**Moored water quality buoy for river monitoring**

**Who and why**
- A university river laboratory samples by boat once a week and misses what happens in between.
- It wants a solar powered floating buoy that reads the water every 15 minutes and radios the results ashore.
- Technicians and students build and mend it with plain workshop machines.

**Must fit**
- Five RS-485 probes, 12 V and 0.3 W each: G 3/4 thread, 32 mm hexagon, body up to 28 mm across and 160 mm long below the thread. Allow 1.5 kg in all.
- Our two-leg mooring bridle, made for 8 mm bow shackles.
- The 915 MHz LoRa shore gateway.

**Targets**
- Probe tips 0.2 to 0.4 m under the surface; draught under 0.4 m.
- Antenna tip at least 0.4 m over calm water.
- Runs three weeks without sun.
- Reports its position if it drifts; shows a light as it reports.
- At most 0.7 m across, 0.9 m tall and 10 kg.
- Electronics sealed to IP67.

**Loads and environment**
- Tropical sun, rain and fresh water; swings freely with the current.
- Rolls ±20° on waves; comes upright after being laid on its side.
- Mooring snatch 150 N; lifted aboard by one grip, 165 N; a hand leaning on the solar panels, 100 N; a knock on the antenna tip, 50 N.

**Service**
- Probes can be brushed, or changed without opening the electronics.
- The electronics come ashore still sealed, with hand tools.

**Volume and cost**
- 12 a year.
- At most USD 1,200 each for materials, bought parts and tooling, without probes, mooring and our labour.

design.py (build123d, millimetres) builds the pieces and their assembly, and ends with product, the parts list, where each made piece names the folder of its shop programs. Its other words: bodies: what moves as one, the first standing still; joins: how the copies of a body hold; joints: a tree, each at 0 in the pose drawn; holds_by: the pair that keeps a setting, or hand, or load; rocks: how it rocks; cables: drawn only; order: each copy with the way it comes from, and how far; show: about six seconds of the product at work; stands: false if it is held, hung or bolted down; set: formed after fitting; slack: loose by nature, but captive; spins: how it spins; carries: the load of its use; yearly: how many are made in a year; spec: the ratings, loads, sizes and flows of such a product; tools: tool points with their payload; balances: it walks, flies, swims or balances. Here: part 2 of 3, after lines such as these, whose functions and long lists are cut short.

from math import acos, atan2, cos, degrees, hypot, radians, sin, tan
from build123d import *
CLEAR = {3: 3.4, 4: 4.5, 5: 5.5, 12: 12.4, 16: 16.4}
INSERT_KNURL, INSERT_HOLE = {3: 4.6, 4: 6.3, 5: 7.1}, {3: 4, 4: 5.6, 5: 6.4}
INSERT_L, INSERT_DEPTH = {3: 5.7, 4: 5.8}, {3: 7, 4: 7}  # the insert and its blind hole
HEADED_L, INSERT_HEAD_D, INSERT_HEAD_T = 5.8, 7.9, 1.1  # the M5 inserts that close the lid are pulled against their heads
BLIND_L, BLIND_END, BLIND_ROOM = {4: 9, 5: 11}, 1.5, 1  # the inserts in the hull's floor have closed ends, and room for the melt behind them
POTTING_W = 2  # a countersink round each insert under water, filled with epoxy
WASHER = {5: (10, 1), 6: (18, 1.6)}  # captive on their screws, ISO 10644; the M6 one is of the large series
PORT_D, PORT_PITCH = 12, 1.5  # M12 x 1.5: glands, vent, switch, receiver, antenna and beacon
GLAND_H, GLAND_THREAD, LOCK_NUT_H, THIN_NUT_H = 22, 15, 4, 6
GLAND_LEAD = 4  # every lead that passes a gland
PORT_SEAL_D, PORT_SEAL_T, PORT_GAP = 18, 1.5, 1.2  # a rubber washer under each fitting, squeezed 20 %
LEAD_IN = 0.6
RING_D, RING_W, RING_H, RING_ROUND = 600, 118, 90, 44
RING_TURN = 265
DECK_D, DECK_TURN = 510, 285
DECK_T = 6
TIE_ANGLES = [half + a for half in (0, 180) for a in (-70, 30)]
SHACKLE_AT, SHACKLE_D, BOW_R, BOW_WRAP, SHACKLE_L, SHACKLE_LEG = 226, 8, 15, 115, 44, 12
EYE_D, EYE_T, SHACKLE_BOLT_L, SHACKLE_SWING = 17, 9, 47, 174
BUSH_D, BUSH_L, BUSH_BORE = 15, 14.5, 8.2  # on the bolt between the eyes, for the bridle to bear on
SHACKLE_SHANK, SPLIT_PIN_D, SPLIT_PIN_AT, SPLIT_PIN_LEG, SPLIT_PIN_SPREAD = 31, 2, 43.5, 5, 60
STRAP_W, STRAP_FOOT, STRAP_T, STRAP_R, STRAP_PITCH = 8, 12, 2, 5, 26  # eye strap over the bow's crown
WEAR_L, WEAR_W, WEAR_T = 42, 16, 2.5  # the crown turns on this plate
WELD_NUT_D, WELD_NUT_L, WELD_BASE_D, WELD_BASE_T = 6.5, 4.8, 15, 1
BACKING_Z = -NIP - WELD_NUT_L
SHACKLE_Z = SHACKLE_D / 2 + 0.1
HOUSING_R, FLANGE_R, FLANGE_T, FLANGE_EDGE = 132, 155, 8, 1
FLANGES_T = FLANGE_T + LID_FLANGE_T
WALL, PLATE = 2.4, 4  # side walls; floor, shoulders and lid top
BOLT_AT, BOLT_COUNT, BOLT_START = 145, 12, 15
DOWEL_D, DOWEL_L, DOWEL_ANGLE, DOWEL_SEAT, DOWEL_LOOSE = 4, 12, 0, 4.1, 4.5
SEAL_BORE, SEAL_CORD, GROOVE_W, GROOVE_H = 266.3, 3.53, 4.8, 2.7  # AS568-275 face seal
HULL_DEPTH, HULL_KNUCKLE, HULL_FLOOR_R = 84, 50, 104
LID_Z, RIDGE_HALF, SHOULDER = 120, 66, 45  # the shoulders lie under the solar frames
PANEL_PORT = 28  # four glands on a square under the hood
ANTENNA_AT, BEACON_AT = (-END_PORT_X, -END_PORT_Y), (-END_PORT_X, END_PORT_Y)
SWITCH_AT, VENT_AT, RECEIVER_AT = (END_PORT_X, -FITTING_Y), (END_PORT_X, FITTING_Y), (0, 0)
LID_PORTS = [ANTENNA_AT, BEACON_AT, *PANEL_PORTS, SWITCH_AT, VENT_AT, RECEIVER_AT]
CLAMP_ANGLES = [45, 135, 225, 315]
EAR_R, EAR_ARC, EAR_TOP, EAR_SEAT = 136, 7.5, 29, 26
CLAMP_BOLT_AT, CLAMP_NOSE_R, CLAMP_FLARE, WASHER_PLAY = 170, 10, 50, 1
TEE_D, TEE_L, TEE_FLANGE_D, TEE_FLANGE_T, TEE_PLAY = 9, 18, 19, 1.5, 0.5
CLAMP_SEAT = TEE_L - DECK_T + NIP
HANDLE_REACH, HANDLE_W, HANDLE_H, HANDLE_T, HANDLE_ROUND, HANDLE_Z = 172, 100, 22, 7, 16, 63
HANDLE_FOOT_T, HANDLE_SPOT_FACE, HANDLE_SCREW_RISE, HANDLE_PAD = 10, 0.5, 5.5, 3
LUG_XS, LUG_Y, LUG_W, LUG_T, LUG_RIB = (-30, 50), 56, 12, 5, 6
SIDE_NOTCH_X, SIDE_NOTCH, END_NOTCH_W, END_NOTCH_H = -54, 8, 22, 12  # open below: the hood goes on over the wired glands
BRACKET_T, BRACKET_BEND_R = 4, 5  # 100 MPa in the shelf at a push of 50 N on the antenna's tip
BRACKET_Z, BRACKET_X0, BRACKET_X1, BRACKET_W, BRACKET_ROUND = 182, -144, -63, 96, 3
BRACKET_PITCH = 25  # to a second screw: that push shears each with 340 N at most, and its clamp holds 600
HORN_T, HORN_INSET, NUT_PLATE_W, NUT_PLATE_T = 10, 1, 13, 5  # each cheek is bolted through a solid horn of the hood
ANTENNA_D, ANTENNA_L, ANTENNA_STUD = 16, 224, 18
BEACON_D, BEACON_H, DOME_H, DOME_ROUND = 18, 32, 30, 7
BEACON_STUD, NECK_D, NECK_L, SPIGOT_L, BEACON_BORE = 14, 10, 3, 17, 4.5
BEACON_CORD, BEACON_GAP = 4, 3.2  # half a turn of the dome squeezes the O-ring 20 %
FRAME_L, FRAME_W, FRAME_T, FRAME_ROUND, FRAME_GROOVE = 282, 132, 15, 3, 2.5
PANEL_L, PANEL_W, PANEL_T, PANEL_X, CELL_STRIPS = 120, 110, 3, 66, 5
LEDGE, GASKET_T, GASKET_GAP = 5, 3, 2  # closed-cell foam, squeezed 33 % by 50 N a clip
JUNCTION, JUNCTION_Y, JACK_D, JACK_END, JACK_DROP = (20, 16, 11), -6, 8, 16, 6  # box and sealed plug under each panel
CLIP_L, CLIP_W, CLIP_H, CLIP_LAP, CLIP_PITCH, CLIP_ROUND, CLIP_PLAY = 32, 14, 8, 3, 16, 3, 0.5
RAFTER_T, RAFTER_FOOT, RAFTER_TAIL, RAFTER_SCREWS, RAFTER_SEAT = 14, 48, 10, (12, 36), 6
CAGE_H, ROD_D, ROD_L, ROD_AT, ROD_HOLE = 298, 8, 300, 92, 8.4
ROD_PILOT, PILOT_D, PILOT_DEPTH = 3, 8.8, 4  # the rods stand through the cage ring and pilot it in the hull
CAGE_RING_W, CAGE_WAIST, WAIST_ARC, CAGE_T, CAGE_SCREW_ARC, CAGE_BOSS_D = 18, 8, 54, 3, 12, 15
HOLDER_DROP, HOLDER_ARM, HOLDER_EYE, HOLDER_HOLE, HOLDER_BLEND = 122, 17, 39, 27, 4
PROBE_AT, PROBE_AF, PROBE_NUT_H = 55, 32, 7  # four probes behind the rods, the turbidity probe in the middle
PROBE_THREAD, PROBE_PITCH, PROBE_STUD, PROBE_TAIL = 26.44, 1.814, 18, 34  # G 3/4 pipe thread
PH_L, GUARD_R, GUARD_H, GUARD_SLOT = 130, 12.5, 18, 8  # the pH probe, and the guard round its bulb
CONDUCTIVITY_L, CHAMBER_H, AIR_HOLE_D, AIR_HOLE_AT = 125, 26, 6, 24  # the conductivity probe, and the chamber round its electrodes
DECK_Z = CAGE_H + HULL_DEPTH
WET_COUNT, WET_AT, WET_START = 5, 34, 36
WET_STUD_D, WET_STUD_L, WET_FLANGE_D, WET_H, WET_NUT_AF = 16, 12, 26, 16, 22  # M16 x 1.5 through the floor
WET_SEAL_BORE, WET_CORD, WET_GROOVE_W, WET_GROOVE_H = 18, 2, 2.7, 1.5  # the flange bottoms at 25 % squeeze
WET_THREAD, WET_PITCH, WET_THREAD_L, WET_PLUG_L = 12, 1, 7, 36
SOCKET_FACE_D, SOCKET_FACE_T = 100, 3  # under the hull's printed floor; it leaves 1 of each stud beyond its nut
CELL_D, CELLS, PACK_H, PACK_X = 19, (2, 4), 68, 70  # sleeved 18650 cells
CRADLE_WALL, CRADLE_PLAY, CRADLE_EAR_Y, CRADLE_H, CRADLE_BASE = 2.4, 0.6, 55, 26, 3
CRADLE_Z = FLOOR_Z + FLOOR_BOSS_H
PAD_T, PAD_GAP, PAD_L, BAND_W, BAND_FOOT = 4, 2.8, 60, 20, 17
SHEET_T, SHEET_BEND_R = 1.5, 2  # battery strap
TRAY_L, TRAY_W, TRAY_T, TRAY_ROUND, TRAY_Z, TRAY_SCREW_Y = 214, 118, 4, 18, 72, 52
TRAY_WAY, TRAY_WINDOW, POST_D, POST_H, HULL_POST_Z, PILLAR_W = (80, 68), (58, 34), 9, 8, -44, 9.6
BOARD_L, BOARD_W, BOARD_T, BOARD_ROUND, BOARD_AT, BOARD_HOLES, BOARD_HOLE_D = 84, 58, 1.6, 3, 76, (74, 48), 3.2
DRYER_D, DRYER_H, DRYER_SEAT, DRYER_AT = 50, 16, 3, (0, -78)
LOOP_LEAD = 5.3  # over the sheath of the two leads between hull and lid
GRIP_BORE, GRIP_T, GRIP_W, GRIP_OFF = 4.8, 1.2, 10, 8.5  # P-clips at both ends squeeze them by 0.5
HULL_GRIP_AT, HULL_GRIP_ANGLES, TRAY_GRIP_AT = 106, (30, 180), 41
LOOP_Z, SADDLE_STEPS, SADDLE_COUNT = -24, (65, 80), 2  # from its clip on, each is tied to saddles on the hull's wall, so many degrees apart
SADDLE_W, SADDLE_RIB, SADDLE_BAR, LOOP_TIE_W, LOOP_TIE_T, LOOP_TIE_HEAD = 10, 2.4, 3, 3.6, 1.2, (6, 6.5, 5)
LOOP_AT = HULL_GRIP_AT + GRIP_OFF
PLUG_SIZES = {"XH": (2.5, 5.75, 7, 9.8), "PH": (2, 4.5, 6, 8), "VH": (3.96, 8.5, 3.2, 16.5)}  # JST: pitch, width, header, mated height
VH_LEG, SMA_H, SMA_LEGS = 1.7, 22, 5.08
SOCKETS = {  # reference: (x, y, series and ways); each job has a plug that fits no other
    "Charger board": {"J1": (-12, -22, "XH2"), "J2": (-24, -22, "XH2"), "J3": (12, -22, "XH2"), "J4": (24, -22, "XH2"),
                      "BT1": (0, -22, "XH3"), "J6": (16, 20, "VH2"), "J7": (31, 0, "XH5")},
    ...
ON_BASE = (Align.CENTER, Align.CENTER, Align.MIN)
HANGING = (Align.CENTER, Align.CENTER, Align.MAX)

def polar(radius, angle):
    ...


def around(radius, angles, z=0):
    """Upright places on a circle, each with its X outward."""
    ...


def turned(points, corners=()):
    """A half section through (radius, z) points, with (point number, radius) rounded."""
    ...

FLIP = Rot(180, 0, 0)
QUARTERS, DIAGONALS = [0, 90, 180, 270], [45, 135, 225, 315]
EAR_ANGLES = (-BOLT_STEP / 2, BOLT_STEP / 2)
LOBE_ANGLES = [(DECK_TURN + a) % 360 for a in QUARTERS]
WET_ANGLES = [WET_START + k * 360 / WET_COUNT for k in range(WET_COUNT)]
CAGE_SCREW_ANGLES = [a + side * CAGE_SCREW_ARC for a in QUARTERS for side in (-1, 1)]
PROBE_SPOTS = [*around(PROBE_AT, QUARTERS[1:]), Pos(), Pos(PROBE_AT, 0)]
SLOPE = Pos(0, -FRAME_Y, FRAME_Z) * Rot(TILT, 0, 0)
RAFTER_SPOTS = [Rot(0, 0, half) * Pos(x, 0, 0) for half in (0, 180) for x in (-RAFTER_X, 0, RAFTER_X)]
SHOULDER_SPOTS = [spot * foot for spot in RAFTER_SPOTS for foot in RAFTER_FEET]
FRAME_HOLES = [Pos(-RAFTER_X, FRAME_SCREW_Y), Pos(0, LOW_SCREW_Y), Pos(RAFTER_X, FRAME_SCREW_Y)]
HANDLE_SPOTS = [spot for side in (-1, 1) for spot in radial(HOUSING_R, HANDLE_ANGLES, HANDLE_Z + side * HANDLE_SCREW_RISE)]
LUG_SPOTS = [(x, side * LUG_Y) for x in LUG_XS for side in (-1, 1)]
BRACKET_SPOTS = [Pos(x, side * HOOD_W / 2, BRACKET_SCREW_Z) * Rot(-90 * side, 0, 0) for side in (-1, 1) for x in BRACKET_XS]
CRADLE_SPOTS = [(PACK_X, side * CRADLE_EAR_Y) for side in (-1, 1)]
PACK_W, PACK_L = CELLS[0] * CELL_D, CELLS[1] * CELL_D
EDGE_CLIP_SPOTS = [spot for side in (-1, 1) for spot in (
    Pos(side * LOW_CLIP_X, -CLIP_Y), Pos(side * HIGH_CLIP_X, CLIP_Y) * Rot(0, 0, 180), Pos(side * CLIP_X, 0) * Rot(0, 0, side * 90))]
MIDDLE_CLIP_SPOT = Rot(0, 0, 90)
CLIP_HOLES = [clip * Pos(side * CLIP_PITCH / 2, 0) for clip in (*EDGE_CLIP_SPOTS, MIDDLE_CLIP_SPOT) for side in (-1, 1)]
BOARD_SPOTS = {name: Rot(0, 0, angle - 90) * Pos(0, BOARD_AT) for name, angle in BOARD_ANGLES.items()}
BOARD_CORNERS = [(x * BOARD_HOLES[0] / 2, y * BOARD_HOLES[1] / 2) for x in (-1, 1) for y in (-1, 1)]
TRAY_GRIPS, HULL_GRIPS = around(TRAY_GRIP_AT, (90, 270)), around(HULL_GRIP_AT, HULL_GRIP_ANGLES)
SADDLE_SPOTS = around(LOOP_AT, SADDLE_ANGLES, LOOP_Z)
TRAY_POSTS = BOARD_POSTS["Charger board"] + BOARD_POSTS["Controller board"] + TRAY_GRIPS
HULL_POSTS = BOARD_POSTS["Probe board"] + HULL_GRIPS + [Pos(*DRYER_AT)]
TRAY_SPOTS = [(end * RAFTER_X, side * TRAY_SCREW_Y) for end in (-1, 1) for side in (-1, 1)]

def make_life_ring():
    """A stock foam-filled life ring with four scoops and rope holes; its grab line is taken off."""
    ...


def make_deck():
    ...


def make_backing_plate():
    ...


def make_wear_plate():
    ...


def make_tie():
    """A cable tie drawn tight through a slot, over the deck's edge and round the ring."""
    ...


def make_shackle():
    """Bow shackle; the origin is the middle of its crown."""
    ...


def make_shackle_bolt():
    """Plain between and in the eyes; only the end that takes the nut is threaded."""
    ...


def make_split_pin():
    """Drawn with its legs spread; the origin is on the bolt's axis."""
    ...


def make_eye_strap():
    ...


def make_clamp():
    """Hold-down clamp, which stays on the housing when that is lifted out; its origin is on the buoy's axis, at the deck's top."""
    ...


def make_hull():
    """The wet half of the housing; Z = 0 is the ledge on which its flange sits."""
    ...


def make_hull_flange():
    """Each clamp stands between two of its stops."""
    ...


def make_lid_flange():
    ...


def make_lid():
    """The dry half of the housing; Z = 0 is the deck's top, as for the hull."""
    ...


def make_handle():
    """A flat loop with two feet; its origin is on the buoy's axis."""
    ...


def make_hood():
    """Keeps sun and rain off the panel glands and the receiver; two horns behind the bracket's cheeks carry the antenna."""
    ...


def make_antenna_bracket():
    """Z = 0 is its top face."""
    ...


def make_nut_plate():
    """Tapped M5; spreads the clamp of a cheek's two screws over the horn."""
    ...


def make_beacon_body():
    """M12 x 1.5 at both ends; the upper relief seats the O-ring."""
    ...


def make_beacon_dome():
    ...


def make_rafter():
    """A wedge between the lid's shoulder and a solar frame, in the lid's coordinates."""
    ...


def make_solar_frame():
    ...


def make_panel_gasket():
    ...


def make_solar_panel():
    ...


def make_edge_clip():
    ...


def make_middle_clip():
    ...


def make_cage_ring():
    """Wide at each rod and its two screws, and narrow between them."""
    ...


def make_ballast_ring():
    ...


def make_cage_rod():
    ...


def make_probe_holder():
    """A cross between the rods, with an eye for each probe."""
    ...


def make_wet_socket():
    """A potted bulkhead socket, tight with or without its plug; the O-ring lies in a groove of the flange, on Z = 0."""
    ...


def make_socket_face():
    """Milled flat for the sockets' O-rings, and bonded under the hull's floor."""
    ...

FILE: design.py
def make_wet_plug():
    """Moulded onto a probe's lead; it passes through the probe's nut and its eye in the holder."""
    r = WET_THREAD / 2
    return fitting([(0, -WET_THREAD_L), (r - 0.5, -WET_THREAD_L), (r, 0.5 - WET_THREAD_L), (r, 0), (7.5, 0), (7.5, 11), (6.5, 11), (6.5, 26),
                    (3.5, WET_PLUG_L), (0, WET_PLUG_L)])


def probe(diameter, length, tip):
    """A Modbus probe: G 3/4 stud and cable tail above Z = 0; a hexagon, the body and the (radius, rise) outline of its tip below."""
    stud, r = PROBE_THREAD / 2, diameter / 2
    with BuildPart() as body:
        revolve(turned([(0, PROBE_TAIL), (4, PROBE_TAIL), (7, PROBE_STUD), (stud, PROBE_STUD), (stud, 0), (15, 0), (15, -12), (r, -14),
                        *[(radius, rise - length) for radius, rise in tip]]), Axis.Z)
        with BuildSketch():
            RegularPolygon(PROBE_AF / 2, 6, major_radius=False)
        extrude(amount=-PROBE_NUT_H)
    return body.part


def make_ph_probe():
    """Its guard is slotted up to the root, so that the air leaves and water flows past the bulb."""
    blank = probe(2 * GUARD_R, PH_L, [(GUARD_R, 0), (10.5, 0), (10.5, GUARD_H), (4, GUARD_H), (4, 6), (2, 3), (0, 3)])
    with BuildPart() as body:
        add(blank)
        with Locations(around(GUARD_R, QUARTERS, -PH_L)):
            Box(GUARD_SLOT, GUARD_SLOT, GUARD_H, align=ON_BASE, mode=Mode.SUBTRACT)
    return body.part


def make_oxygen_probe():
    return probe(22, 130, [(11, 30), (12, 30), (12, 2), (10, 0), (0, 0)])


def make_conductivity_probe():
    """A cross hole at the roof of its chamber lets the air out and the water through."""
    blank = probe(22, CONDUCTIVITY_L, [(11, 36), (8, 32), (8, 0), (6, 0), (6, CHAMBER_H), (0, CHAMBER_H)])
    with BuildPart() as body:
        add(blank)
        with Locations(Pos(0, 0, AIR_HOLE_AT - CONDUCTIVITY_L) * Rot(90, 0, 0)):
            Hole(AIR_HOLE_D / 2)
    return body.part


def make_turbidity_probe():
    """Its window stands 30 past the other probes and looks down through the ballast ring, 67 clear of it all round."""
    return probe(28, 160, [(14, 2), (12, 0), (0, 0)])


def make_temperature_probe():
    return probe(16, 130, [(8, 84), (3, 80), (3, 1), (2, 0), (0, 0)])


# ---------------------------------------------------------------- battery and electronics

def make_battery():
    with BuildPart() as pack:
        with BuildSketch():
            with GridLocations(CELL_D - 0.5, CELL_D - 0.5, *CELLS):
                Circle(CELL_D / 2)
            Rectangle(PACK_W - 6, PACK_L - CELL_D)
            Rectangle(PACK_W - CELL_D, PACK_L - 6)
        extrude(amount=PACK_H)
    return pack.part


def make_cradle():
    """A closed cup that holds the battery clear of any water on the hull's floor."""
    width, length, corner = PACK_W - 0.5 + 2 * CRADLE_PLAY, PACK_L - 1.5 + 2 * CRADLE_PLAY, CELL_D / 2 + CRADLE_PLAY
    with BuildPart() as cradle:
        with BuildSketch():
            RectangleRounded(width + 2 * CRADLE_WALL, length + 2 * CRADLE_WALL, corner + CRADLE_WALL)
        extrude(amount=CRADLE_H)
        with BuildSketch():
            SlotOverall(2 * CRADLE_EAR_Y + BAND_W - 4, BAND_W, rotation=90)
        extrude(amount=CRADLE_BASE)
        with BuildSketch(Plane.XY.offset(CRADLE_BASE)):
            RectangleRounded(width, length, corner)
        extrude(amount=CRADLE_H, mode=Mode.SUBTRACT)
        chamfer(cradle.faces().sort_by(Axis.Z)[-1].inner_wires()[0].edges(), LEAD_IN)
        with GridLocations(0, 2 * CRADLE_EAR_Y, 1, 2):
            Hole(CLEAR[4] / 2)
    return cradle.part


BAND_H = PACK_H + PAD_GAP
BAND_HALF = PACK_L / 2 + 4


def make_battery_strap():
    """A hat section over the battery; Z = 0 is the underside of its feet."""
    outer, toe = BAND_HALF + SHEET_T, BAND_HALF + SHEET_T + BAND_FOOT
    half = [(toe, 0), (toe, SHEET_T), (outer, SHEET_T), (outer, BAND_H + SHEET_T)]
    under = [(BAND_HALF, BAND_H), (BAND_HALF, 0)]
    with BuildPart() as strap:
        with BuildSketch(Plane.YZ) as section:
            Polygon(*half, *[(-y, z) for y, z in half[::-1]], *[(-y, z) for y, z in under[::-1]], *under, align=None)
            for (y, z), radius in ((half[2], SHEET_BEND_R), (under[0], SHEET_BEND_R),
                                   (half[3], SHEET_BEND_R + SHEET_T), (under[1], SHEET_BEND_R + SHEET_T)):
                fillet([section.vertices().sort_by_distance((side * y, z, 0))[0] for side in (-1, 1)], radius)
        extrude(amount=BAND_W / 2, both=True)
        upright = strap.edges().filter_by(Axis.Z).group_by(Axis.Y)
        fillet(upright[0] + upright[-1], BRACKET_ROUND)
        with GridLocations(0, 2 * CRADLE_EAR_Y, 1, 2):
            Hole(CLEAR[4] / 2)
    return strap.part


def make_battery_pad():
    with BuildPart() as pad:
        with BuildSketch():
            RectangleRounded(BAND_W, PAD_L, 2)
        extrude(amount=-PAD_T)
    return pad.part


def make_tray():
    """Hangs in the lid with the charger and the controller facing down; Z = 0 is the face with the posts."""
    with BuildPart() as tray:
        with BuildSketch():
            RectangleRounded(TRAY_L, TRAY_W, TRAY_ROUND)
            RectangleRounded(*TRAY_WAY, 6, mode=Mode.SUBTRACT)
            with Locations(BOARD_SPOTS["Charger board"], BOARD_SPOTS["Controller board"]):
                RectangleRounded(*TRAY_WINDOW, 6, mode=Mode.SUBTRACT)
        extrude(amount=-TRAY_T)
        chamfer(tray.edges().filter_by(Plane.XY), LEAD_IN)
        with Locations(TRAY_POSTS):
            Cylinder(POST_D / 2, POST_H, align=ON_BASE)
            with Locations((0, 0, POST_H)):
                Hole(INSERT_HOLE[3] / 2, INSERT_DEPTH[3])
        with Locations(TRAY_SPOTS):
            Hole(CLEAR[4] / 2)
    return tray.part


def bare_board():
    with BuildPart() as board:
        with BuildSketch():
            RectangleRounded(BOARD_L, BOARD_W, BOARD_ROUND)
        extrude(amount=BOARD_T)
        with Locations(BOARD_CORNERS):
            Hole(BOARD_HOLE_D / 2)
    return board.part


def make_charger_board():
    bare = bare_board()
    with BuildPart() as board:
        add(bare)
        with Locations(SOCKETS["Charger board"]["J6"][:2]):  # the legs of the switch's header
            with GridLocations(PLUG_SIZES["VH"][0], 0, 2, 1):
                Hole(VH_LEG / 2)
    return board.part


def make_probe_board():
    return bare_board()


def make_controller_board():
    bare = bare_board()
    with BuildPart() as board:
        add(bare)
        with Locations(SOCKETS["Controller board"]["J5"][:2]):  # the legs of the SMA jack
            Hole(1.5 / 2)
            with GridLocations(SMA_LEGS, SMA_LEGS, 2, 2):
                Hole(1.7 / 2)
    return board.part


def make_connector(kind):
    """A keyed JST header with its plug in, or the SMA jack with its plug; drawn as one"""
    with BuildPart() as pair:
        if kind == "SMA":
            Box(6.4, 6.4, 2, align=ON_BASE)
            revolve(turned([(0, 2), (3.1, 2), (3.1, 13), (2.2, 13), (2.2, SMA_H), (0, SMA_H)]), Axis.Z)
            with BuildSketch(Plane.XY.offset(6)):
                RegularPolygon(4, 6, major_radius=False)
            extrude(amount=6)
        else:
            pitch, width, header, mated = PLUG_SIZES[kind[:2]]
            length = (int(kind[2]) + 1) * pitch
            with Locations((0, -0.5)):
                Box(length, width, header, align=ON_BASE)
                Box(length - 1.6, width - 1.6, mated, align=ON_BASE)
    return pair.part


def make_lead_clip():
    """A P-clip, screwed shut; the origin is under its screw, and the lead runs along Y."""
    outside = GRIP_BORE / 2 + GRIP_T
    with BuildPart() as grip:
        with BuildSketch(Plane.XZ):
            with Locations((GRIP_OFF, 0)):
                Rectangle(GRIP_OFF + GRIP_W / 2, 2 * GRIP_T, align=(Align.MAX, Align.MIN))
            with Locations((GRIP_OFF, outside)):
                Circle(outside)
                Circle(GRIP_BORE / 2, mode=Mode.SUBTRACT)
        extrude(amount=GRIP_W / 2, both=True)
        Hole(CLEAR[3] / 2)
    return grip.part


def make_loop_tie():
    """A releasable tie, drawn tight round a lead and a saddle's bar; the origin is on the lead's axis."""
    r = GRIP_BORE / 2
    with BuildPart() as tie:
        with BuildSketch(Plane.XZ):
            for grow, mode in ((LOOP_TIE_T, Mode.ADD), (0, Mode.SUBTRACT)):
                Circle(r + grow, mode=mode)
                Rectangle(r + SADDLE_BAR + grow, 2 * (r + grow), align=(Align.MIN, Align.CENTER), mode=mode)
        extrude(amount=LOOP_TIE_W / 2, both=True)
        with Locations((r, 0, r)):
            Box(*LOOP_TIE_HEAD, align=ON_BASE)
    return tie.part


def make_desiccant():
    with BuildPart() as tin:
        Cylinder(DRYER_D / 2, DRYER_H, align=ON_BASE)
        fillet(tin.edges().filter_by(GeomType.CIRCLE), 2)
        with Locations((0, 0, DRYER_H)):
            CounterBoreHole(CLEAR[3] / 2, 10 / 2, DRYER_H - DRYER_SEAT)
    return tin.part


# ---------------------------------------------------------------- bought fittings and fasteners

def fitting(outline, across_flats=0, hexagon_h=0):
    """A round fitting through the given (radius, z) points, with a hexagon on Z = 0."""
    with BuildPart() as body:
        revolve(turned(outline), Axis.Z)
        if across_flats:
            with BuildSketch():
                RegularPolygon(across_flats / 2, 6, major_radius=False)
                if outline[0][0]:
                    Circle(outline[0][0], mode=Mode.SUBTRACT)
            extrude(amount=hexagon_h)
    return body.part


def make_gland():
    """Drawn tightened, with its sleeve closed onto the lead."""
    bore, grip = 3.25, GLAND_LEAD / 2
    return fitting([(bore, -GLAND_THREAD), (6, -GLAND_THREAD), (6, 5.5), (8.35, 5.5), (8.35, 16), (7.9, 18), (6, GLAND_H), (bore, GLAND_H),
                    (grip, GLAND_H - 3), (grip, 10), (bore, 7)], 15, 3.5)


def make_antenna():
    r = ANTENNA_D / 2
    return fitting([(0, -ANTENNA_STUD), (6, -ANTENNA_STUD), (6, 0), (r, 0), (r, ANTENNA_L - 1), (r - 1, ANTENNA_L), (0, ANTENNA_L)])


def make_vent():
    return fitting([(0, -10), (6, -10), (6, 7), (8.5, 7), (8.5, 13), (7, 15), (0, 15)], 18, 5)


def make_switch():
    return fitting([(0, -24), (5, -24), (5, -12), (6, -12), (6, 0), (9, 0), (9, 8), (7, 10), (6, 16), (4, 18), (0, 18)])


def make_receiver():
    return fitting([(0, -11), (6, -11), (6, 0), (18, 0), (18, 10), (14, 15), (0, 16)])


def make_led():
    with BuildPart() as led:
        revolve(turned([(0, 0), (2.9, 0), (2.9, 1), (2.5, 1), (2.5, 8.6), (0, 8.6)], [(4, 2.4)]), Axis.Z)
        Box(3, 0.5, 4, align=HANGING)
    return led.part


def make_o_ring(bore, cord):
    with BuildPart() as ring:
        Torus((bore + cord) / 2, cord / 2)
    return ring.part


def tube(bore, outside, length, align=ON_BASE):
    with BuildPart() as sleeve:
        Cylinder(outside / 2, length, align=align)
        Hole(bore / 2)
    return sleeve.part


def make_insert(d):
    # Drawn at the size of its hole: the knurl's crests, which lie in the plastic, are left off
    return tube(d, INSERT_HOLE[d], INSERT_L[d], align=HANGING)


def make_blind_insert(d):
    r, floor = INSERT_HOLE[d] / 2, BLIND_END - BLIND_L[d]
    return fitting([(0, -BLIND_L[d]), (r, -BLIND_L[d]), (r, 0), (d / 2, 0), (d / 2, floor), (0, floor)])


def make_insert_seal():
    """The epoxy that fills the countersink round an insert, sanded flush before the hull is coated."""
    r = INSERT_HOLE[5] / 2
    return fitting([(r, -POTTING_W), (r + POTTING_W, 0), (r, 0)])


def make_headed_insert():
    bore, r, head = 5 / 2, INSERT_HOLE[5] / 2, INSERT_HEAD_D / 2
    return fitting([(bore, -HEADED_L), (r, -HEADED_L), (r, 0), (head, 0), (head, INSERT_HEAD_T), (bore, INSERT_HEAD_T)])


def make_dowel():
    r = DOWEL_D / 2
    return fitting([(0, 0), (r - 0.4, 0), (r, 0.4), (r, DOWEL_L - 0.4), (r - 0.4, DOWEL_L), (0, DOWEL_L)])


def make_weld_nut():
    bore, r, rim = 5 / 2, WELD_NUT_D / 2, WELD_BASE_D / 2
    return fitting([(bore, -WELD_BASE_T), (rim, -WELD_BASE_T), (rim, 0), (r, 0), (r, WELD_NUT_L), (bore, WELD_NUT_L)])


def make_tee_nut():
    # Next to the flange its barrel has ribs that bite 0.3 into the deck; drawn plain
    bore, r, rim = 6 / 2, TEE_D / 2, TEE_FLANGE_D / 2
    return fitting([(bore, -TEE_FLANGE_T), (rim, -TEE_FLANGE_T), (rim, 0), (r, 0), (r, TEE_L - LEAD_IN), (r - LEAD_IN / 2, TEE_L), (bore, TEE_L)])


def make_nut(d, across_flats, hexagon_h, height=0):
    """A hexagon nut; one with a nylon collar stands to height."""
    r, top = across_flats * 0.47, height or hexagon_h
    return fitting([(d / 2, 0), (r, 0), (r, top), (d / 2, top)], across_flats, hexagon_h)


def make_screw(kind, d, length):
    """ISO 4762 cap, ISO 7380 button, ISO 10642 countersunk or ISO 4017 hexagon head."""
    r, key = d / 2, {3: 2.5, 4: 3, 5: 4, 6: 5, 8: 0}[d] * (1 if kind == "cap" else 0.8)
    head = {"cap": [(r, 0), (0.75 * d + 0.5, 0), (0.75 * d + 0.5, 0.9 * d), (0.65 * d + 0.5, d), (0, d)],
            "button": [(r, 0), (0.95 * d, 0), (0.95 * d, 0.1 * d), (0.75 * d, 0.35 * d), (0.4 * d, 0.55 * d), (0, 0.55 * d)],
            "sunk": [(r, -0.62 * d), (1.12 * d, 0), (0, 0)],
            "hexagon": [(r, 0), (0, 0)]}[kind]
    with BuildPart() as screw:
        revolve(turned([(0, -length), (0.8 * r, -length), (r, 0.2 * r - length), *head]), Axis.Z)
        with BuildSketch(Plane.XY.offset(head[-1][1])):
            RegularPolygon((key or 13) / 2, 6, major_radius=False)
        extrude(amount=-0.4 * d if key else 5.3, mode=Mode.SUBTRACT if key else Mode.ADD)
    return screw.part


def make_washer_screw(d, length):
    """A cap screw with a captive washer; the origin is under the washer."""
    (outside, thickness), bare = WASHER[d], make_screw("cap", d, length)
    with BuildPart() as screw:
        Cylinder(outside / 2, thickness, align=ON_BASE)
        with Locations((0, 0, thickness)):
            add(bare)
    return screw.part


# ---------------------------------------------------------------- where the pieces stand

def up(places, height):
    return [place * Pos(0, 0, height) for place in places]


DECK = Pos(0, 0, DECK_Z)
TURNED = DECK * Rot(0, 0, DECK_TURN)
RING = DECK * Pos(0, 0, -DECK_T - RING_H / 2) * Rot(0, 0, RING_TURN - 45)
MOORINGS = [TURNED * place for place in around(SHACKLE_AT, (0, 180))]
STRAPS = up(MOORINGS, WEAR_T)
SHACKLES = [place * Pos(0, 0, SHACKLE_Z) * side for place, side in zip(STRAPS, (Pos(), FLIP))]
SHACKLE_BOLTS = [place * Pos(SHACKLE_L, SHACKLE_LEG + EYE_T / 2) * Rot(-90, 0, 0) for place in SHACKLES]
SHACKLE_NUTS = [place * FLIP for place in up(SHACKLE_BOLTS, -2 * SHACKLE_LEG - EYE_T)]
MOORING_HOLES = [place * Pos(side * STRAP_PITCH / 2, 0) for place in MOORINGS for side in (-1, 1)]
SPLIT_PINS = [place * Rot(0, 90, 0) for place in up(SHACKLE_BOLTS, -SPLIT_PIN_AT)]
CLAMPS = [TURNED * Rot(0, 0, angle) for angle in CLAMP_ANGLES]
CLAMP_TOPS = [place * Pos(CLAMP_BOLT_AT, 0, CLAMP_SEAT) for place in CLAMPS]
TEE_NUTS = [place * Pos(CLAMP_BOLT_AT, 0, -DECK_T) for place in CLAMPS]
EARS = [place * ear for place in CLAMPS for ear in around(BOLT_AT, EAR_ANGLES)]
LOBES = [DECK * place for place in around(BOLT_AT, LOBE_ANGLES)]
KEEL = DECK * Pos(0, 0, -HULL_DEPTH)
KEEL_INSERTS = [KEEL * place * FLIP for place in around(ROD_AT, CAGE_SCREW_ANGLES)]
TRAY = DECK * Pos(0, 0, TRAY_Z) * FLIP
TRAY_INSERTS = [TRAY * Pos(*spot, -TRAY_T) for spot in TRAY_SPOTS]
CRADLE_INSERTS = [DECK * Pos(*spot, CRADLE_Z) for spot in CRADLE_SPOTS]
HOOD_INSERTS = [DECK * Pos(*spot, LID_Z) for spot in LUG_SPOTS]
HANDLE_INSERTS = [DECK * spot for spot in HANDLE_SPOTS]
RAFTERS = [DECK * spot for spot in RAFTER_SPOTS]
SHOULDER_INSERTS = [DECK * spot for spot in SHOULDER_SPOTS]
LID_INSERTS = HOOD_INSERTS + HANDLE_INSERTS + SHOULDER_INSERTS + TRAY_INSERTS
BRACKET_HOLES = [DECK * spot for spot in BRACKET_SPOTS]
NUT_PLATES = [place * Pos(-BRACKET_PITCH / 2, 0, -HORN_T) * FLIP for place in BRACKET_HOLES[::2]]
FRAMES = [DECK * Rot(0, 0, half) * SLOPE for half in (0, 180)]
RAFTER_INSERTS = up([frame * hole for frame in FRAMES for hole in FRAME_HOLES], -FRAME_T)
PANELS = [frame * Pos(side * PANEL_X, 0) for frame in FRAMES for side in (-1, 1)]
CLIP_INSERTS = [frame * hole for frame in FRAMES for hole in CLIP_HOLES]
PORTS = [DECK * Pos(*spot, LID_Z) for spot in LID_PORTS]
FITTINGS = up(PORTS, PORT_GAP)
LOCK_NUTS = [place * FLIP for place in up(PORTS, -PLATE)]
WET_PORTS = [KEEL * place * FLIP for place in around(WET_AT, WET_ANGLES, -SOCKET_FACE_T)]
MAST, BEACON = DECK * Pos(*ANTENNA_AT, BRACKET_Z), DECK * Pos(*BEACON_AT, BRACKET_Z)
HOLDER = KEEL * Pos(0, 0, -HOLDER_DROP)
PROBES = [HOLDER * spot for spot in PROBE_SPOTS]
CRADLE = DECK * Pos(PACK_X, 0, CRADLE_Z)
PACK = CRADLE * Pos(0, 0, CRADLE_BASE)
ON_TRAY, IN_HULL = TRAY * Pos(0, 0, POST_H), DECK * Pos(0, 0, HULL_POST_Z)

POST_INSERTS = [ON_TRAY * spot for spot in TRAY_POSTS] + [IN_HULL * spot for spot in HULL_POSTS]
GRIPS = [ON_TRAY * spot for spot in TRAY_GRIPS] + [IN_HULL * spot for spot in HULL_GRIPS]
DRYER = IN_HULL * Pos(*DRYER_AT)
BOARDS = {name: (IN_HULL if name == "Probe board" else ON_TRAY) * spot for name, spot in BOARD_SPOTS.items()}
BOARD_SCREWS = [board * Pos(*corner, BOARD_T) for board in BOARDS.values() for corner in BOARD_CORNERS]
PLUG_NAMES = {"SMA": "Radio connector", "XH2": "Connector 2 way", "XH3": "Connector 3 way", "XH4": "Connector 4 way", "XH5": "Connector 5 way",
              "XH6": "Connector 6 way", "VH2": "Connector VH 2 way", "PH2": "Connector PH 2 way", "PH4": "Connector PH 4 way"}
PLUGS = {kind: [(name, BOARDS[name] * Pos(x, y, BOARD_T)) for name in SOCKETS for x, y, fitted in SOCKETS[name].values() if fitted == kind]
         for kind in PLUG_NAMES}

if __name__ == "__main__":
    tie, backing, wear_plate, strap, clamp = make_tie(), make_backing_plate(), make_wear_plate(), make_eye_strap(), make_clamp()
    shackle, shackle_bolt, split_pin, bush = make_shackle(), make_shackle_bolt(), make_split_pin(), tube(BUSH_BORE, BUSH_D, BUSH_L)
    handle, rafter, frame, nut_plate, rod = make_handle(), make_rafter(), make_solar_frame(), make_nut_plate(), make_cage_rod()
    gasket, panel, edge_clip, middle_clip = make_panel_gasket(), make_solar_panel(), make_edge_clip(), make_middle_clip()
    gland, lock_nut, thin_nut = make_gland(), make_nut(PORT_D, 17, LOCK_NUT_H), make_nut(PORT_D, 18, THIN_NUT_H)
    nut_8, port_seal, weld_nut, tee_nut = make_nut(8, 13, 6.8, 9.2), tube(PORT_D, PORT_SEAL_D, PORT_SEAL_T), make_weld_nut(), make_tee_nut()
    wet_socket, wet_plug, wet_seal = make_wet_socket(), make_wet_plug(), make_o_ring(WET_SEAL_BORE, WET_CORD)
    wet_nut, probe_nut = make_nut(WET_STUD_D, WET_NUT_AF, LOCK_NUT_H), make_nut(PROBE_THREAD, PROBE_AF, PROBE_NUT_H)
    insert, headed_insert = {d: make_insert(d) for d in INSERT_L}, make_headed_insert()
    blind_insert, insert_seal = {d: make_blind_insert(d) for d in BLIND_L}, make_insert_seal()
    plug, lead_clip, loop_tie = {kind: make_connector(kind) for kind in PLUGS}, make_lead_clip(), make_loop_tie()
    cap = {size: make_screw("cap", *size) for size in ((3, 6), (3, 8), (4, 10), (4, 12))}
    captive = {size: make_washer_screw(*size) for size in ((5, 12), (5, 20), (5, 30), (6, 20))}
    button = {size: make_screw("button", *size) for size in ((4, 10), (4, 16), (4, 20), (5, 10), (5, 20))}
    clip_screw = make_screw("sunk", 3, 12)

    assembly = Compound(children=[
        DECK * make_hull(),  # Hull-1
        DECK * make_hull_flange(),  # Hull flange-1
        DECK * make_lid(),  # Lid-1
        DECK * Pos(0, 0, FLANGE_T) * make_lid_flange(),  # Lid flange-1
        RING * make_life_ring(),  # Life ring-1
        TURNED * make_deck(),  # Deck-1
        *[TURNED * Rot(0, 0, angle) * tie for angle in TIE_ANGLES],  # Tie
        *[place * backing for place in up(MOORINGS, BACKING_Z)],  # Backing plate
        *[place * weld_nut for place in up(MOORING_HOLES, BACKING_Z)],  # Weld nut
        *[place * wear_plate for place in MOORINGS],  # Wear plate
        *[place * strap for place in STRAPS],  # Eye strap
        *[place * button[5, 10] for place in up(MOORING_HOLES, WEAR_T + STRAP_T)],  # Strap screw
        *[place * shackle for place in SHACKLES],  # Shackle
        *[place * shackle_bolt for place in SHACKLE_BOLTS],  # Shackle bolt
        *[place * bush for place in up(SHACKLE_BOLTS, -SHACKLE_LEG - (EYE_T + BUSH_L) / 2)],  # Shackle bush
        *[place * nut_8 for place in SHACKLE_NUTS],  # Shackle nut
        *[place * split_pin for place in SPLIT_PINS],  # Split pin
        *[place * clamp for place in CLAMPS],  # Clamp
        *[place * captive[6, 20] for place in CLAMP_TOPS],  # Clamp bolt
        *[place * tee_nut for place in TEE_NUTS],  # Clamp nut
        *[place * headed_insert for place in up(EARS, EAR_SEAT)],  # Ear insert
        *[place * FLIP * captive[5, 30] for place in EARS],  # Ear screw
        *[place * FLIP * captive[5, 20] for place in LOBES],  # Lid screw
        DECK * Pos(0, 0, FLANGE_T - GROOVE_H / 2) * make_o_ring(SEAL_BORE, SEAL_CORD),  # Lid seal-1
        DECK * Pos(*polar(BOLT_AT, DOWEL_ANGLE), FLANGE_T - DOWEL_L / 2) * make_dowel(),  # Dowel-1
        *[place * headed_insert for place in up(LOBES, FLANGES_T)],  # Flange insert
        *[place * blind_insert[5] for place in KEEL_INSERTS],  # Hull insert
        *[place * insert_seal for place in KEEL_INSERTS],  # Insert seal
        *[place * blind_insert[4] for place in CRADLE_INSERTS],  # Boss insert
        *[place * insert[4] for place in LID_INSERTS],  # Lid insert
        *[place * port_seal for place in PORTS],  # Port seal
        *[place * gland for place in FITTINGS[:6]],  # Gland
        FITTINGS[6] * make_switch(),  # Main switch-1
        FITTINGS[7] * make_vent(),  # Vent-1
        FITTINGS[8] * make_receiver(),  # Satellite receiver-1
        *[place * lock_nut for place in LOCK_NUTS],  # Lock nut
        *[DECK * Rot(0, 0, half) * Pos(0, 0, HANDLE_Z) * handle for half in (0, 180)],  # Handle
        *[place * button[4, 16] for place in up(HANDLE_INSERTS, HANDLE_FOOT_T)],  # Handle screw
        DECK * Pos(0, 0, LID_Z) * make_hood(),  # Hood-1
        *[place * button[4, 10] for place in up(HOOD_INSERTS, LUG_T)],  # Hood screw
        *[place * nut_plate for place in NUT_PLATES],  # Nut plate
        DECK * Pos(0, 0, BRACKET_Z) * make_antenna_bracket(),  # Antenna bracket-1
        *[place * button[5, 20] for place in up(BRACKET_HOLES, BRACKET_T)],  # Bracket screw
        MAST * Pos(0, 0, THIN_NUT_H) * make_antenna(),  # Antenna-1
        *[place * thin_nut for place in (MAST, MAST * Pos(0, 0, -BRACKET_T) * FLIP, BEACON * Pos(0, 0, -BRACKET_T) * FLIP)],  # Mast nut
        BEACON * make_beacon_body(),  # Beacon body-1
        BEACON * Pos(0, 0, BEACON_H + BEACON_GAP / 2) * make_o_ring(NECK_D, BEACON_CORD),  # Beacon seal-1
        BEACON * Pos(0, 0, BEACON_H + SPIGOT_L) * make_led(),  # Beacon LED-1
        BEACON * Pos(0, 0, BEACON_H + BEACON_GAP) * make_beacon_dome(),  # Beacon dome-1
        *[place * rafter for place in RAFTERS],  # Rafter
        *[place * cap[4, 12] for place in up(SHOULDER_INSERTS, RAFTER_SEAT)],  # Rafter screw
        *[place * insert[4] for place in RAFTER_INSERTS],  # Rafter insert
        *[place * frame for place in FRAMES],  # Solar frame
        *[place * button[4, 20] for place in up(RAFTER_INSERTS, FRAME_T)],  # Frame screw
        *[place * insert[3] for place in CLIP_INSERTS],  # Clip insert
        *[place * gasket for place in PANELS],  # Panel gasket
        *[place * panel for place in up(PANELS, GASKET_GAP)],  # Solar panel
        *[place * spot * edge_clip for place in FRAMES for spot in EDGE_CLIP_SPOTS],  # Edge clip
        *[place * MIDDLE_CLIP_SPOT * middle_clip for place in FRAMES],  # Middle clip
        *[place * clip_screw for place in up(CLIP_INSERTS, CLIP_H)],  # Clip screw
        KEEL * Pos(0, 0, -SOCKET_FACE_T) * make_socket_face(),  # Socket face-1
        *[place * wet_socket for place in WET_PORTS],  # Wet socket
        *[place * wet_seal for place in up(WET_PORTS, WET_GROOVE_H / 2)],  # Socket seal
        *[place * FLIP * wet_nut for place in up(WET_PORTS, -SOCKET_FACE_T - PLATE)],  # Socket nut
        *[place * wet_plug for place in up(WET_PORTS, WET_H)],  # Wet plug
        KEEL * Pos(0, 0, -CAGE_T) * make_cage_ring(),  # Cage ring-1
        *[KEEL * place * rod for place in around(ROD_AT, QUARTERS, ROD_PILOT)],  # Cage rod
        *[place * captive[5, 12] for place in up(KEEL_INSERTS, CAGE_T)],  # Cage screw
        HOLDER * make_probe_holder(),  # Probe holder-1
        *[place * probe_nut for place in up(PROBES, CAGE_T)],  # Probe nut
        PROBES[0] * make_ph_probe(),  # pH probe-1
        PROBES[1] * make_oxygen_probe(),  # Oxygen probe-1
        PROBES[2] * make_conductivity_probe(),  # Conductivity probe-1
        PROBES[3] * make_turbidity_probe(),  # Turbidity probe-1
        PROBES[4] * make_temperature_probe(),  # Temperature probe-1
        Pos() * make_ballast_ring(),  # Ballast ring-1
        PACK * make_battery(),  # Battery-1
        CRADLE * make_cradle(),  # Cradle-1
        PACK * Pos(0, 0, PACK_H + PAD_GAP) * make_battery_pad(),  # Battery pad-1
        PACK * make_battery_strap(),  # Battery strap-1
        *[place * cap[4, 10] for place in up(CRADLE_INSERTS, CRADLE_BASE + SHEET_T)],  # Cradle screw
        TRAY * make_tray(),  # Tray-1
        *[place * button[4, 10] for place in up(TRAY_INSERTS, TRAY_T)],  # Tray screw
        *[place * insert[3] for place in POST_INSERTS],  # Post insert
        BOARDS["Charger board"] * make_charger_board(),  # Charger board-1
        BOARDS["Probe board"] * make_probe_board(),  # Probe board-1
        BOARDS["Controller board"] * make_controller_board(),  # Controller board-1
        *[place * cap[3, 6] for place in BOARD_SCREWS],  # Board screw
        *[place * plug["SMA"] for _, place in PLUGS["SMA"]],  # Radio connector
        *[place * plug["XH2"] for _, place in PLUGS["XH2"]],  # Connector 2 way
        *[place * plug["XH3"] for _, place in PLUGS["XH3"]],  # Connector 3 way
        *[place * plug["XH4"] for _, place in PLUGS["XH4"]],  # Connector 4 way
        *[place * plug["XH5"] for _, place in PLUGS["XH5"]],  # Connector 5 way
        *[place * plug["XH6"] for _, place in PLUGS["XH6"]],  # Connector 6 way
        *[place * plug["VH2"] for _, place in PLUGS["VH2"]],  # Connector VH 2 way
        *[place * plug["PH2"] for _, place in PLUGS["PH2"]],  # Connector PH 2 way
        *[place * plug["PH4"] for _, place in PLUGS["PH4"]],  # Connector PH 4 way
        *[place * lead_clip for place in GRIPS],  # Lead clip
        *[place * cap[3, 8] for place in up(GRIPS, 2 * GRIP_T)],  # Grip screw
        *[DECK * spot * loop_tie for spot in SADDLE_SPOTS],  # Loop tie
        DRYER * make_desiccant(),  # Desiccant-1
        DRYER * Pos(0, 0, DRYER_SEAT) * cap[3, 8],  # Desiccant screw-1
    ])


# ---------------------------------------------------------------- the product

def made(folder, material, finish, **more):
    return {"folder": folder, "material": material, "finish": finish, **more}


def unit(name, material, finish, grams, **more):
    return {"bought": name, "material": material, "finish": finish, "grams": grams, **more}


def standard(name, finish="stainless steel"):
    return {"bought": name, "finish": finish, **({"material": "stainless steel 316"} if finish == "stainless steel" else {})}


def thread(male, start, end, d=PORT_D, pitch=PORT_PITCH):
    return {"male": male, "d": d, "pitch": pitch, "from": list(start) if hasattr(start, "__iter__") else [0, 0, start],
            "to": list(end) if hasattr(end, "__iter__") else [0, 0, end]}


def probe_unit(reads, finish, grams, material="PVC"):
    return unit(f"{reads} probe, isolated RS-485 Modbus, 12 V 0.3 W, IP68, G 3/4, on a short lead", material, finish, grams,
                threads=[thread(True, 0, PROBE_STUD, PROBE_THREAD, PROBE_PITCH)])


def insert_unit(d, material, headed=False):
    length = HEADED_L if headed else INSERT_L[d]
    name = f"{'headed ' * headed}heat-set insert M{d} x {length}, knurl {INSERT_KNURL[d]} for a hole of {INSERT_HOLE[d]}"
    return {**standard(name, material), "threads": [thread(False, INSERT_HEAD_T * headed, -length, d, COARSE[d])]}


def blind_insert_unit(d, material):
    name = f"closed-end heat-set insert M{d} x {BLIND_L[d]}, knurl {INSERT_KNURL[d]} for a hole of {INSERT_HOLE[d]}"
    return {**standard(name, material), "threads": [thread(False, 0, BLIND_END - BLIND_L[d], d, COARSE[d])]}


def washer_screw(d, length):
    return {**standard(f"socket cap screw M{d} x {length} with captive washer of {WASHER[d][0]}, ISO 10644"),
            "threads": [thread(True, 0, WASHER[d][1] - length, d, COARSE[d])]}


def copies(name, first, last=0):
    """Names of the copies 1 to first, or first to last."""
    return [f"{name}-{k}" for k in (range(first, last + 1) if last else range(1, first + 1))]


def way(place):
    return [round(v, 4) for v in Plane(place).z_dir]


def put(names, direction, travel=40, **more):
    return {"put": [names] if isinstance(names, str) else names, "from": list(direction), "travel": travel, **more}


def put_along(name, places, first=1, travel=30):
    """Steps that bring each copy in along its own axis; those that come the same way share a step."""
    ways = {}
    for k, place in enumerate(places, first):
        ways.setdefault(tuple(way(place)), []).append(f"{name}-{k}")
    return [put(names, direction, travel) for direction, names in ways.items()]


def sideways(name, places, drop):
    """Steps that bring each group in from the side, toward the axis, and let it drop into place."""
    return [{"put": [f"@{name} {k}"], "path": [[0, 0, drop], [round(100 * v, 2) for v in Plane(place).x_dir]]} for k, place in enumerate(places, 1)]


def built(name, first, *steps):
    return {"group": name, "steps": [{"put": [first]}, *steps]}


def pressed(name, count, hosts):
    """Inserts or nuts, shared evenly among their hosts."""
    return [[copy, hosts[k * len(hosts) // count], "press"] for k, copy in enumerate(copies(name, count))]


def lead(d, *corners, finish="black rubber"):
    """A cable along straight runs between corners, each rounded as widely as its two runs allow."""
    points = [c.position if isinstance(c, Location) else (DECK * Pos(*c)).position for c in corners]
    runs = [b - a for a, b in zip(points, points[1:])]
    halves = [0, *(tan(radians(a.get_angle(b)) / 2) for a, b in zip(runs, runs[1:])), 0]
    room = [run.length / max(a + b, 0.01) for run, a, b in zip(runs, halves, halves[1:])]
    through = [(points[0], runs[0])]
    for k in range(1, len(runs)):
        back = min(room[k - 1], room[k], WIDEST_BEND) * halves[k]
        through += [(points[k] - runs[k - 1].normalized() * back, runs[k - 1]), (points[k] + runs[k].normalized() * back, runs[k])]
    through.append((points[-1], runs[-1]))
    kept = [step for k, step in enumerate(through) if k == 0 or (step[0] - through[k - 1][0]).length > 1]
    return {"d": d, "finish": finish,
            "through": [["buoy", [round(v, 2) for v in p], [round(v, 4) for v in run.normalized()]] for p, run in kept]}


def through_lid(x, y, above, below):
    """Straight down through a gland of the lid, between corners at two heights."""
    return [(x, y, z) for z in (above, GLAND_TOP, GLAND_FOOT, below)]


def socket(board, reference, height):
    """The corner at that height over the deck, and the plug in line with it."""
    x, y, kind = SOCKETS[board][reference]
    top = BOARDS[board] * Pos(x, y, BOARD_T + (SMA_H if kind == "SMA" else PLUG_SIZES[kind[:2]][3]))
    return [(top.position.X, top.position.Y, height), top]


COARSE = {3: 0.5, 4: 0.7, 5: 0.8, 6: 1, 8: 1.25}
ABOVE, BELOW = (0, 0, 1), (0, 0, -1)
BLACK, PALE, WHITE = "black plastic", "#e6e0cf plastic", "white plastic"
PROBE_NAMES = ["pH probe-1", "Oxygen probe-1", "Conductivity probe-1", "Turbidity probe-1", "Temperature probe-1"]
PLUG_COPIES = [(f"{PLUG_NAMES[kind]}-{k}", board) for kind in PLUGS for k, (board, _) in enumerate(PLUGS[kind], 1)]

# Supply rails
#   Solar: each roof side is two 6 V 2 W panels in series, 12 V 0.33 A; both reach the charger through blocking diodes.
#   Battery: 3.7 V, charged at 4.2 V and 1.5 A at most, through a 3 A fuse on the charger board; a 5 A fuse in the pack guards its lead.
#     The main switch parts it from all loads, and so does the charger board's cut-out under 3.08 V, until the sun has brought it back to 3.48 V.
#   3.3 V, 0.25 A, from the controller board's regulator: microcontroller, radio and humidity sensor; the receiver only while it takes a fix.
#   12 V, 0.15 A for the probes and 3.3 V for the RS-485 transceiver, both made on the probe board, on only while the probes are read.
#     They start softly, with 0.8 A from the battery at most.
# Leads: each is drawn as the sheath round its cores, which runs up to the plug
#   In the lid: panels to charger J1 to J4; main switch to J6; J7 to controller J1; receiver to controller J3;
#     beacon LED to J4 (transistor); antenna to J5 (radio)
#   In the hull: pH, oxygen, conductivity, turbidity and temperature probes by their wet sockets to probe board J5, J2, J1, J3 and J4 (12 V, ground, A, B)
#   Between the two: battery plus, minus and thermistor (3 x 0.34 mm2) to charger BT1; probe board J6 (6 x 0.25 mm2) to controller J2.
#     Both are clamped at each end and tied along the hull's wall. The last bow lets the lid rise 90 mm, for a hand to undo the ties;
#     then the lid is laid beside the hull with them plugged in.
def panel_leads(k):
    """The two leads of one roof side: out of their troughs, over the frame's edge, in under the hood and down to the charger."""
    frame, side = FRAMES[k] * Rot(0, 0, 180 * k), (-1, 1)[k]
    port, low, crest = side * PANEL_PORT, LID_Z + SIDE_NOTCH / 2, GLAND_TOP + 13

    def on_frame(*corners):
        return [frame * Pos(x, -side * y, z) for x, y, z in corners]

    def under_panel(x):
        return on_frame((x, JACK_END, GASKET_GAP - JACK_DROP), (x, LEAD_Y, GASKET_GAP - JACK_DROP), (x + PANEL_X - 14, LEAD_Y, -6))

    return [
        lead(GLAND_LEAD, *under_panel(-PANEL_X), *on_frame((0, LEAD_Y, -6), (0, 52, 5)), (-6, side * 66, 153), (-62, side * 66, 153),
             (SIDE_NOTCH_X, side * 64, low), (SIDE_NOTCH_X, side * 33, low), (SIDE_NOTCH_X, side * 33, crest),
             *through_lid(-PANEL_PORT, port, crest, 38), *socket("Charger board", ("J1", "J3")[k], 38)),
        lead(GLAND_LEAD, *under_panel(PANEL_X), *on_frame((132, LEAD_Y, -6), (134, 44, 18)), (137, side * 60, 158), (140, side * 12, 144),
             (116, side * 5, low), (58, side * 5, low), (54, side * 12, crest),
             *through_lid(PANEL_PORT, port, crest, 38), *socket("Charger board", ("J2", "J4")[k], 38))]


def probe_leads(k, reference, height):
    """From a probe in a bight to its wet plug, and from the socket's potted tail to the probe board."""
    tail, plug = PROBES[k] * Pos(0, 0, PROBE_TAIL), WET_PORTS[k] * Pos(0, 0, WET_H + WET_PLUG_L)
    level, (x, y) = (tail.position.Z + plug.position.Z) / 2 - DECK_Z, polar(WET_AT, WET_ANGLES[k])
    bight = [(*polar(BIGHT_AT, WET_ANGLES[k]), level)] if PROBE_SPOTS[k].position.length else []
    return [lead(GLAND_LEAD, tail, (tail.position.X, tail.position.Y, level), *bight, (x, y, level), plug),
            lead(GLAND_LEAD, WET_PORTS[k] * Pos(0, 0, -WET_STUD_L), (x, y, height), *socket("Probe board", reference, height))]


def service_loop(k, heading):
    """Through a clip in the hull and the ties on its wall, then in a bow up through a clip on the tray, along X (1) or against it (-1)."""
    axis, start, step = GRIP_BORE / 2 + GRIP_T, HULL_GRIP_ANGLES[k], SADDLE_STEPS[k] / 2
    radius, eye = LOOP_AT / cos(radians(step / 2)), (GRIPS[k] * Pos(GRIP_OFF, 0, axis)).position
    tied = [(*polar(radius, start + (n - 0.5) * step), LOOP_Z if n > 1 else HULL_POST_Z + axis) for n in range(2 * SADDLE_COUNT + 2)]
    return [*tied, (*polar(LOOP_AT, start + SADDLE_COUNT * SADDLE_STEPS[k] + BOW_ARC), BOW_Z), (-32 * heading, eye.Y, 14),
            *[(x * heading, eye.Y, eye.Z - DECK_Z) for x in (-32, -GRIP_W / 2, GRIP_W / 2, 18)], (46 * heading, eye.Y, 16)]


def mast_lead(start, spot, reference, height, finish):
    """From the antenna or the beacon down through the lid; the bight round the tray pays out when the hood is lifted."""
    y = spot[1] * 0.6
    return lead(GLAND_LEAD, start, (*spot, GLAND_FOOT), (*spot, 90), (-12, y, 90), (-12, y, height),
                *socket("Controller board", reference, height), finish=finish)


WIDEST_BEND, LEAD_Y, BIGHT_AT, BOW_ARC, BOW_Z = 40, 29, 80, 65, 0
GLAND_TOP, GLAND_FOOT = LID_Z + PORT_GAP + GLAND_H, LID_Z + PORT_GAP - GLAND_THREAD
CABLES = [
    *panel_leads(0), *panel_leads(1),
    *[cable for k, plug in enumerate((("J5", -13), ("J2", -15), ("J1", -9), ("J3", -1), ("J4", -7))) for cable in probe_leads(k, *plug)],
    lead(LOOP_LEAD, PACK * Pos(PACK_W / 2 - 0.4, -CELL_D / 2, 27.5), (120, -CELL_D / 2, -40), *service_loop(0, 1), *socket("Charger board", "BT1", 16)),
    lead(LOOP_LEAD, *socket("Probe board", "J6", -14)[::-1], (-54, 82, -14), (-80, 66, -40), *service_loop(1, -1),
         *socket("Controller board", "J2", 16), finish="grey rubber"),
    lead(3, FITTINGS[6] * Pos(0, 0, -24), (*SWITCH_AT, 91), (115, -14, 79), (115, -14, 30), *socket("Charger board", "J6", 30), finish="red rubber"),
    lead(3, *socket("Charger board", "J7", 28)[::-1], *socket("Controller board", "J1", 28), finish="red rubber"),
    lead(3.5, FITTINGS[8] * Pos(0, 0, -11), (*RECEIVER_AT, 40), *socket("Controller board", "J3", 40)),
    mast_lead(BEACON * Pos(0, 0, BEACON_H + SPIGOT_L - 4), BEACON_AT, "J4", 31, "white rubber"),
    mast_lead(MAST * Pos(0, 0, THIN_NUT_H - ANTENNA_STUD), ANTENNA_AT, "J5", 24, "black rubber"),
]

FLOAT = [
    *[built(f"shackle {k}", f"Shackle-{k}", put(f"Shackle bush-{k}", ABOVE), put(f"Shackle bolt-{k}", way(SHACKLE_BOLTS[k - 1]), 55),
            put(f"Shackle nut-{k}", way(SHACKLE_NUTS[k - 1])), put(f"Split pin-{k}", way(SPLIT_PINS[k - 1]), 20)) for k in (1, 2)],
    *[built(f"plate {k}", f"Backing plate-{k}", put(copies("Weld nut", 2 * k - 1, 2 * k), BELOW)) for k in (1, 2)],
    built("deck", "Deck-1", put(copies("Clamp nut", 4), BELOW), put("@plate 1", BELOW), put("@plate 2", BELOW), put(copies("Wear plate", 2), ABOVE),
          put("@shackle 1", ABOVE), put("@shackle 2", ABOVE), put(copies("Eye strap", 2), ABOVE), put(copies("Strap screw", 4), ABOVE)),
    {"put": ["Life ring-1"]}, put("@deck", ABOVE), {"put": copies("Tie", 4), "in_place": "tied"}]
CAGE = [  # the cage is welded in a jig; a probe comes out by its plug and its nut, with cage and housing left shut
    built("cage", "Ballast ring-1", put(copies("Cage rod", 4), ABOVE), put("Probe holder-1", ABOVE, 140), put("Cage ring-1", ABOVE)),
    built("keel", "@cage", put(PROBE_NAMES, BELOW, 220), put(copies("Probe nut", 5), ABOVE))]
HULL = [  # its inserts are melted in and potted before it is coated; the loop ties are drawn tight last, with the lid held over the hull
    *[built(board, f"{board}-1", put([copy for copy, on in PLUG_COPIES if on == board], way(BOARDS[board]))) for board in BOARDS],
    *[built(f"socket {k}", f"Wet socket-{k}", put(f"Socket seal-{k}", ABOVE)) for k in range(1, WET_COUNT + 1)],
    built("strap", "Battery strap-1", put("Battery pad-1", BELOW, 80)),
    built("flange", "Hull flange-1", put("Dowel-1", ABOVE)),
    built("hull", "Hull-1", put(copies("Hull insert", 8), BELOW), put([*copies("Boss insert", 2), *copies("Post insert", 11, 17)], ABOVE, 90),
          {"put": copies("Insert seal", 8), "in_place": "poured"}, {"put": copies("Loop tie", len(SADDLE_SPOTS)), "in_place": "tied"},
          put("@flange", ABOVE), put("Socket face-1", BELOW),
          *[put(f"@socket {k}", BELOW) for k in range(1, WET_COUNT + 1)], put(copies("Socket nut", WET_COUNT), ABOVE, 110),
          put("Cradle-1", ABOVE, 110), put("Battery-1", ABOVE, 110), put("@strap", ABOVE, 110), put(copies("Cradle screw", 2), ABOVE, 110),
          put("@Probe board", ABOVE, 70), put(copies("Board screw", 9, 12), ABOVE, 70), put(["Desiccant-1", *copies("Lead clip", 3, 4)], ABOVE, 70),
          put(["Desiccant screw-1", *copies("Grip screw", 3, 4)], ABOVE, 70), put("Lid seal-1", ABOVE),
          put("@keel", BELOW), *[put(copy, BELOW, 15) for copy in copies("Cage screw", 8) + copies("Wet plug", WET_COUNT)])]
RIDGE = [
    built("beacon", "Beacon body-1", put("Beacon LED-1", ABOVE), put("Beacon seal-1", ABOVE), put("Beacon dome-1", ABOVE)),
    built("antenna", "Antenna-1", put("Mast nut-1", BELOW)),
    built("mast", "Antenna bracket-1", put("@antenna", ABOVE), put("@beacon", ABOVE), put(copies("Mast nut", 2, 3), BELOW, 50)),
    built("hood", "Hood-1", put("@mast", ABOVE, 60), put(copies("Nut plate", 2), (-1, 0, 0), 90), *put_along("Bracket screw", BRACKET_HOLES))]
LID = [  # the panel leads are threaded and their glands tightened before the hood goes on; leads get their inside plugs after threading
    built("tray", "Tray-1", put(copies("Post insert", 10), BELOW), put("@Charger board", BELOW), put("@Controller board", BELOW),
          put(copies("Board screw", 8), BELOW), put(copies("Lead clip", 2), BELOW), put(copies("Grip screw", 2), BELOW)),
    built("lid flange", "Lid flange-1", put(copies("Flange insert", 4), ABOVE)),
    *[built(f"rafter {k}", f"Rafter-{k}", put(f"Rafter insert-{k}", way(place))) for k, place in enumerate(RAFTER_INSERTS, 1)],
    built("lid", "Lid-1", *put_along("Lid insert", LID_INSERTS), put("@lid flange", BELOW), put(copies("Port seal", 9), ABOVE),
          put([*copies("Gland", 6), "Main switch-1", "Vent-1", "Satellite receiver-1"], ABOVE), put(copies("Lock nut", 9), BELOW, 130),
          put("Handle-1", (1, 0, 0), 60), put("Handle-2", (-1, 0, 0), 60), *put_along("Handle screw", HANDLE_INSERTS),
          put("@hood", ABOVE, 60), put(copies("Hood screw", 4), ABOVE, 60),
          *[put(f"@rafter {k}", way(place)) for k, place in enumerate(SHOULDER_INSERTS[::2], 1)], *put_along("Rafter screw", SHOULDER_INSERTS, travel=50),
          put("@tray", BELOW, 90), put(copies("Tray screw", 4), BELOW, 90))]

HOUSING = [  # it is shut on the bench, standing on its cage, and goes into the float and out of it sealed, by four bolts
    *[built(f"clamp {k}", f"Clamp-{k}", put(copies("Ear insert", 2 * k - 1, 2 * k), ABOVE)) for k in range(1, len(CLAMPS) + 1)],
    built("housing", "@hull", put("@lid", ABOVE, 80), put(copies("Lid screw", 4), BELOW), *sideways("clamp", CLAMPS, 9), put(copies("Ear screw", 8), BELOW)),
    put("@housing", ABOVE, 420), *[put(bolt, ABOVE) for bolt in copies("Clamp bolt", 4)]]
ROOF = [  # last on and first off: each side by its three screws and the two plugs under its panels
    *[step for k, frame in enumerate(FRAMES) for step in (
        built(f"frame {k + 1}", f"Solar frame-{k + 1}", *[put(copies(name, count * k + 1, count * (k + 1)), way(frame)) for name, count in (
            ("Clip insert", 14), ("Panel gasket", 2), ("Solar panel", 2), ("Edge clip", 6), ("Middle clip", 1), ("Clip screw", 14))]),
        put(f"@frame {k + 1}", way(frame)))],
    *put_along("Frame screw", RAFTER_INSERTS)]

product = {
    "name": "Solar powered water quality buoy",
    "yearly": 12,
    "pieces": {
        "Hull": made("hull", "ASA", "black paint"),
        "Lid": made("lid", "ASA", "black paint"),
        "Hull flange": made("hull_flange", "ASA", BLACK),
        "Lid flange": made("lid_flange", "ASA", BLACK),
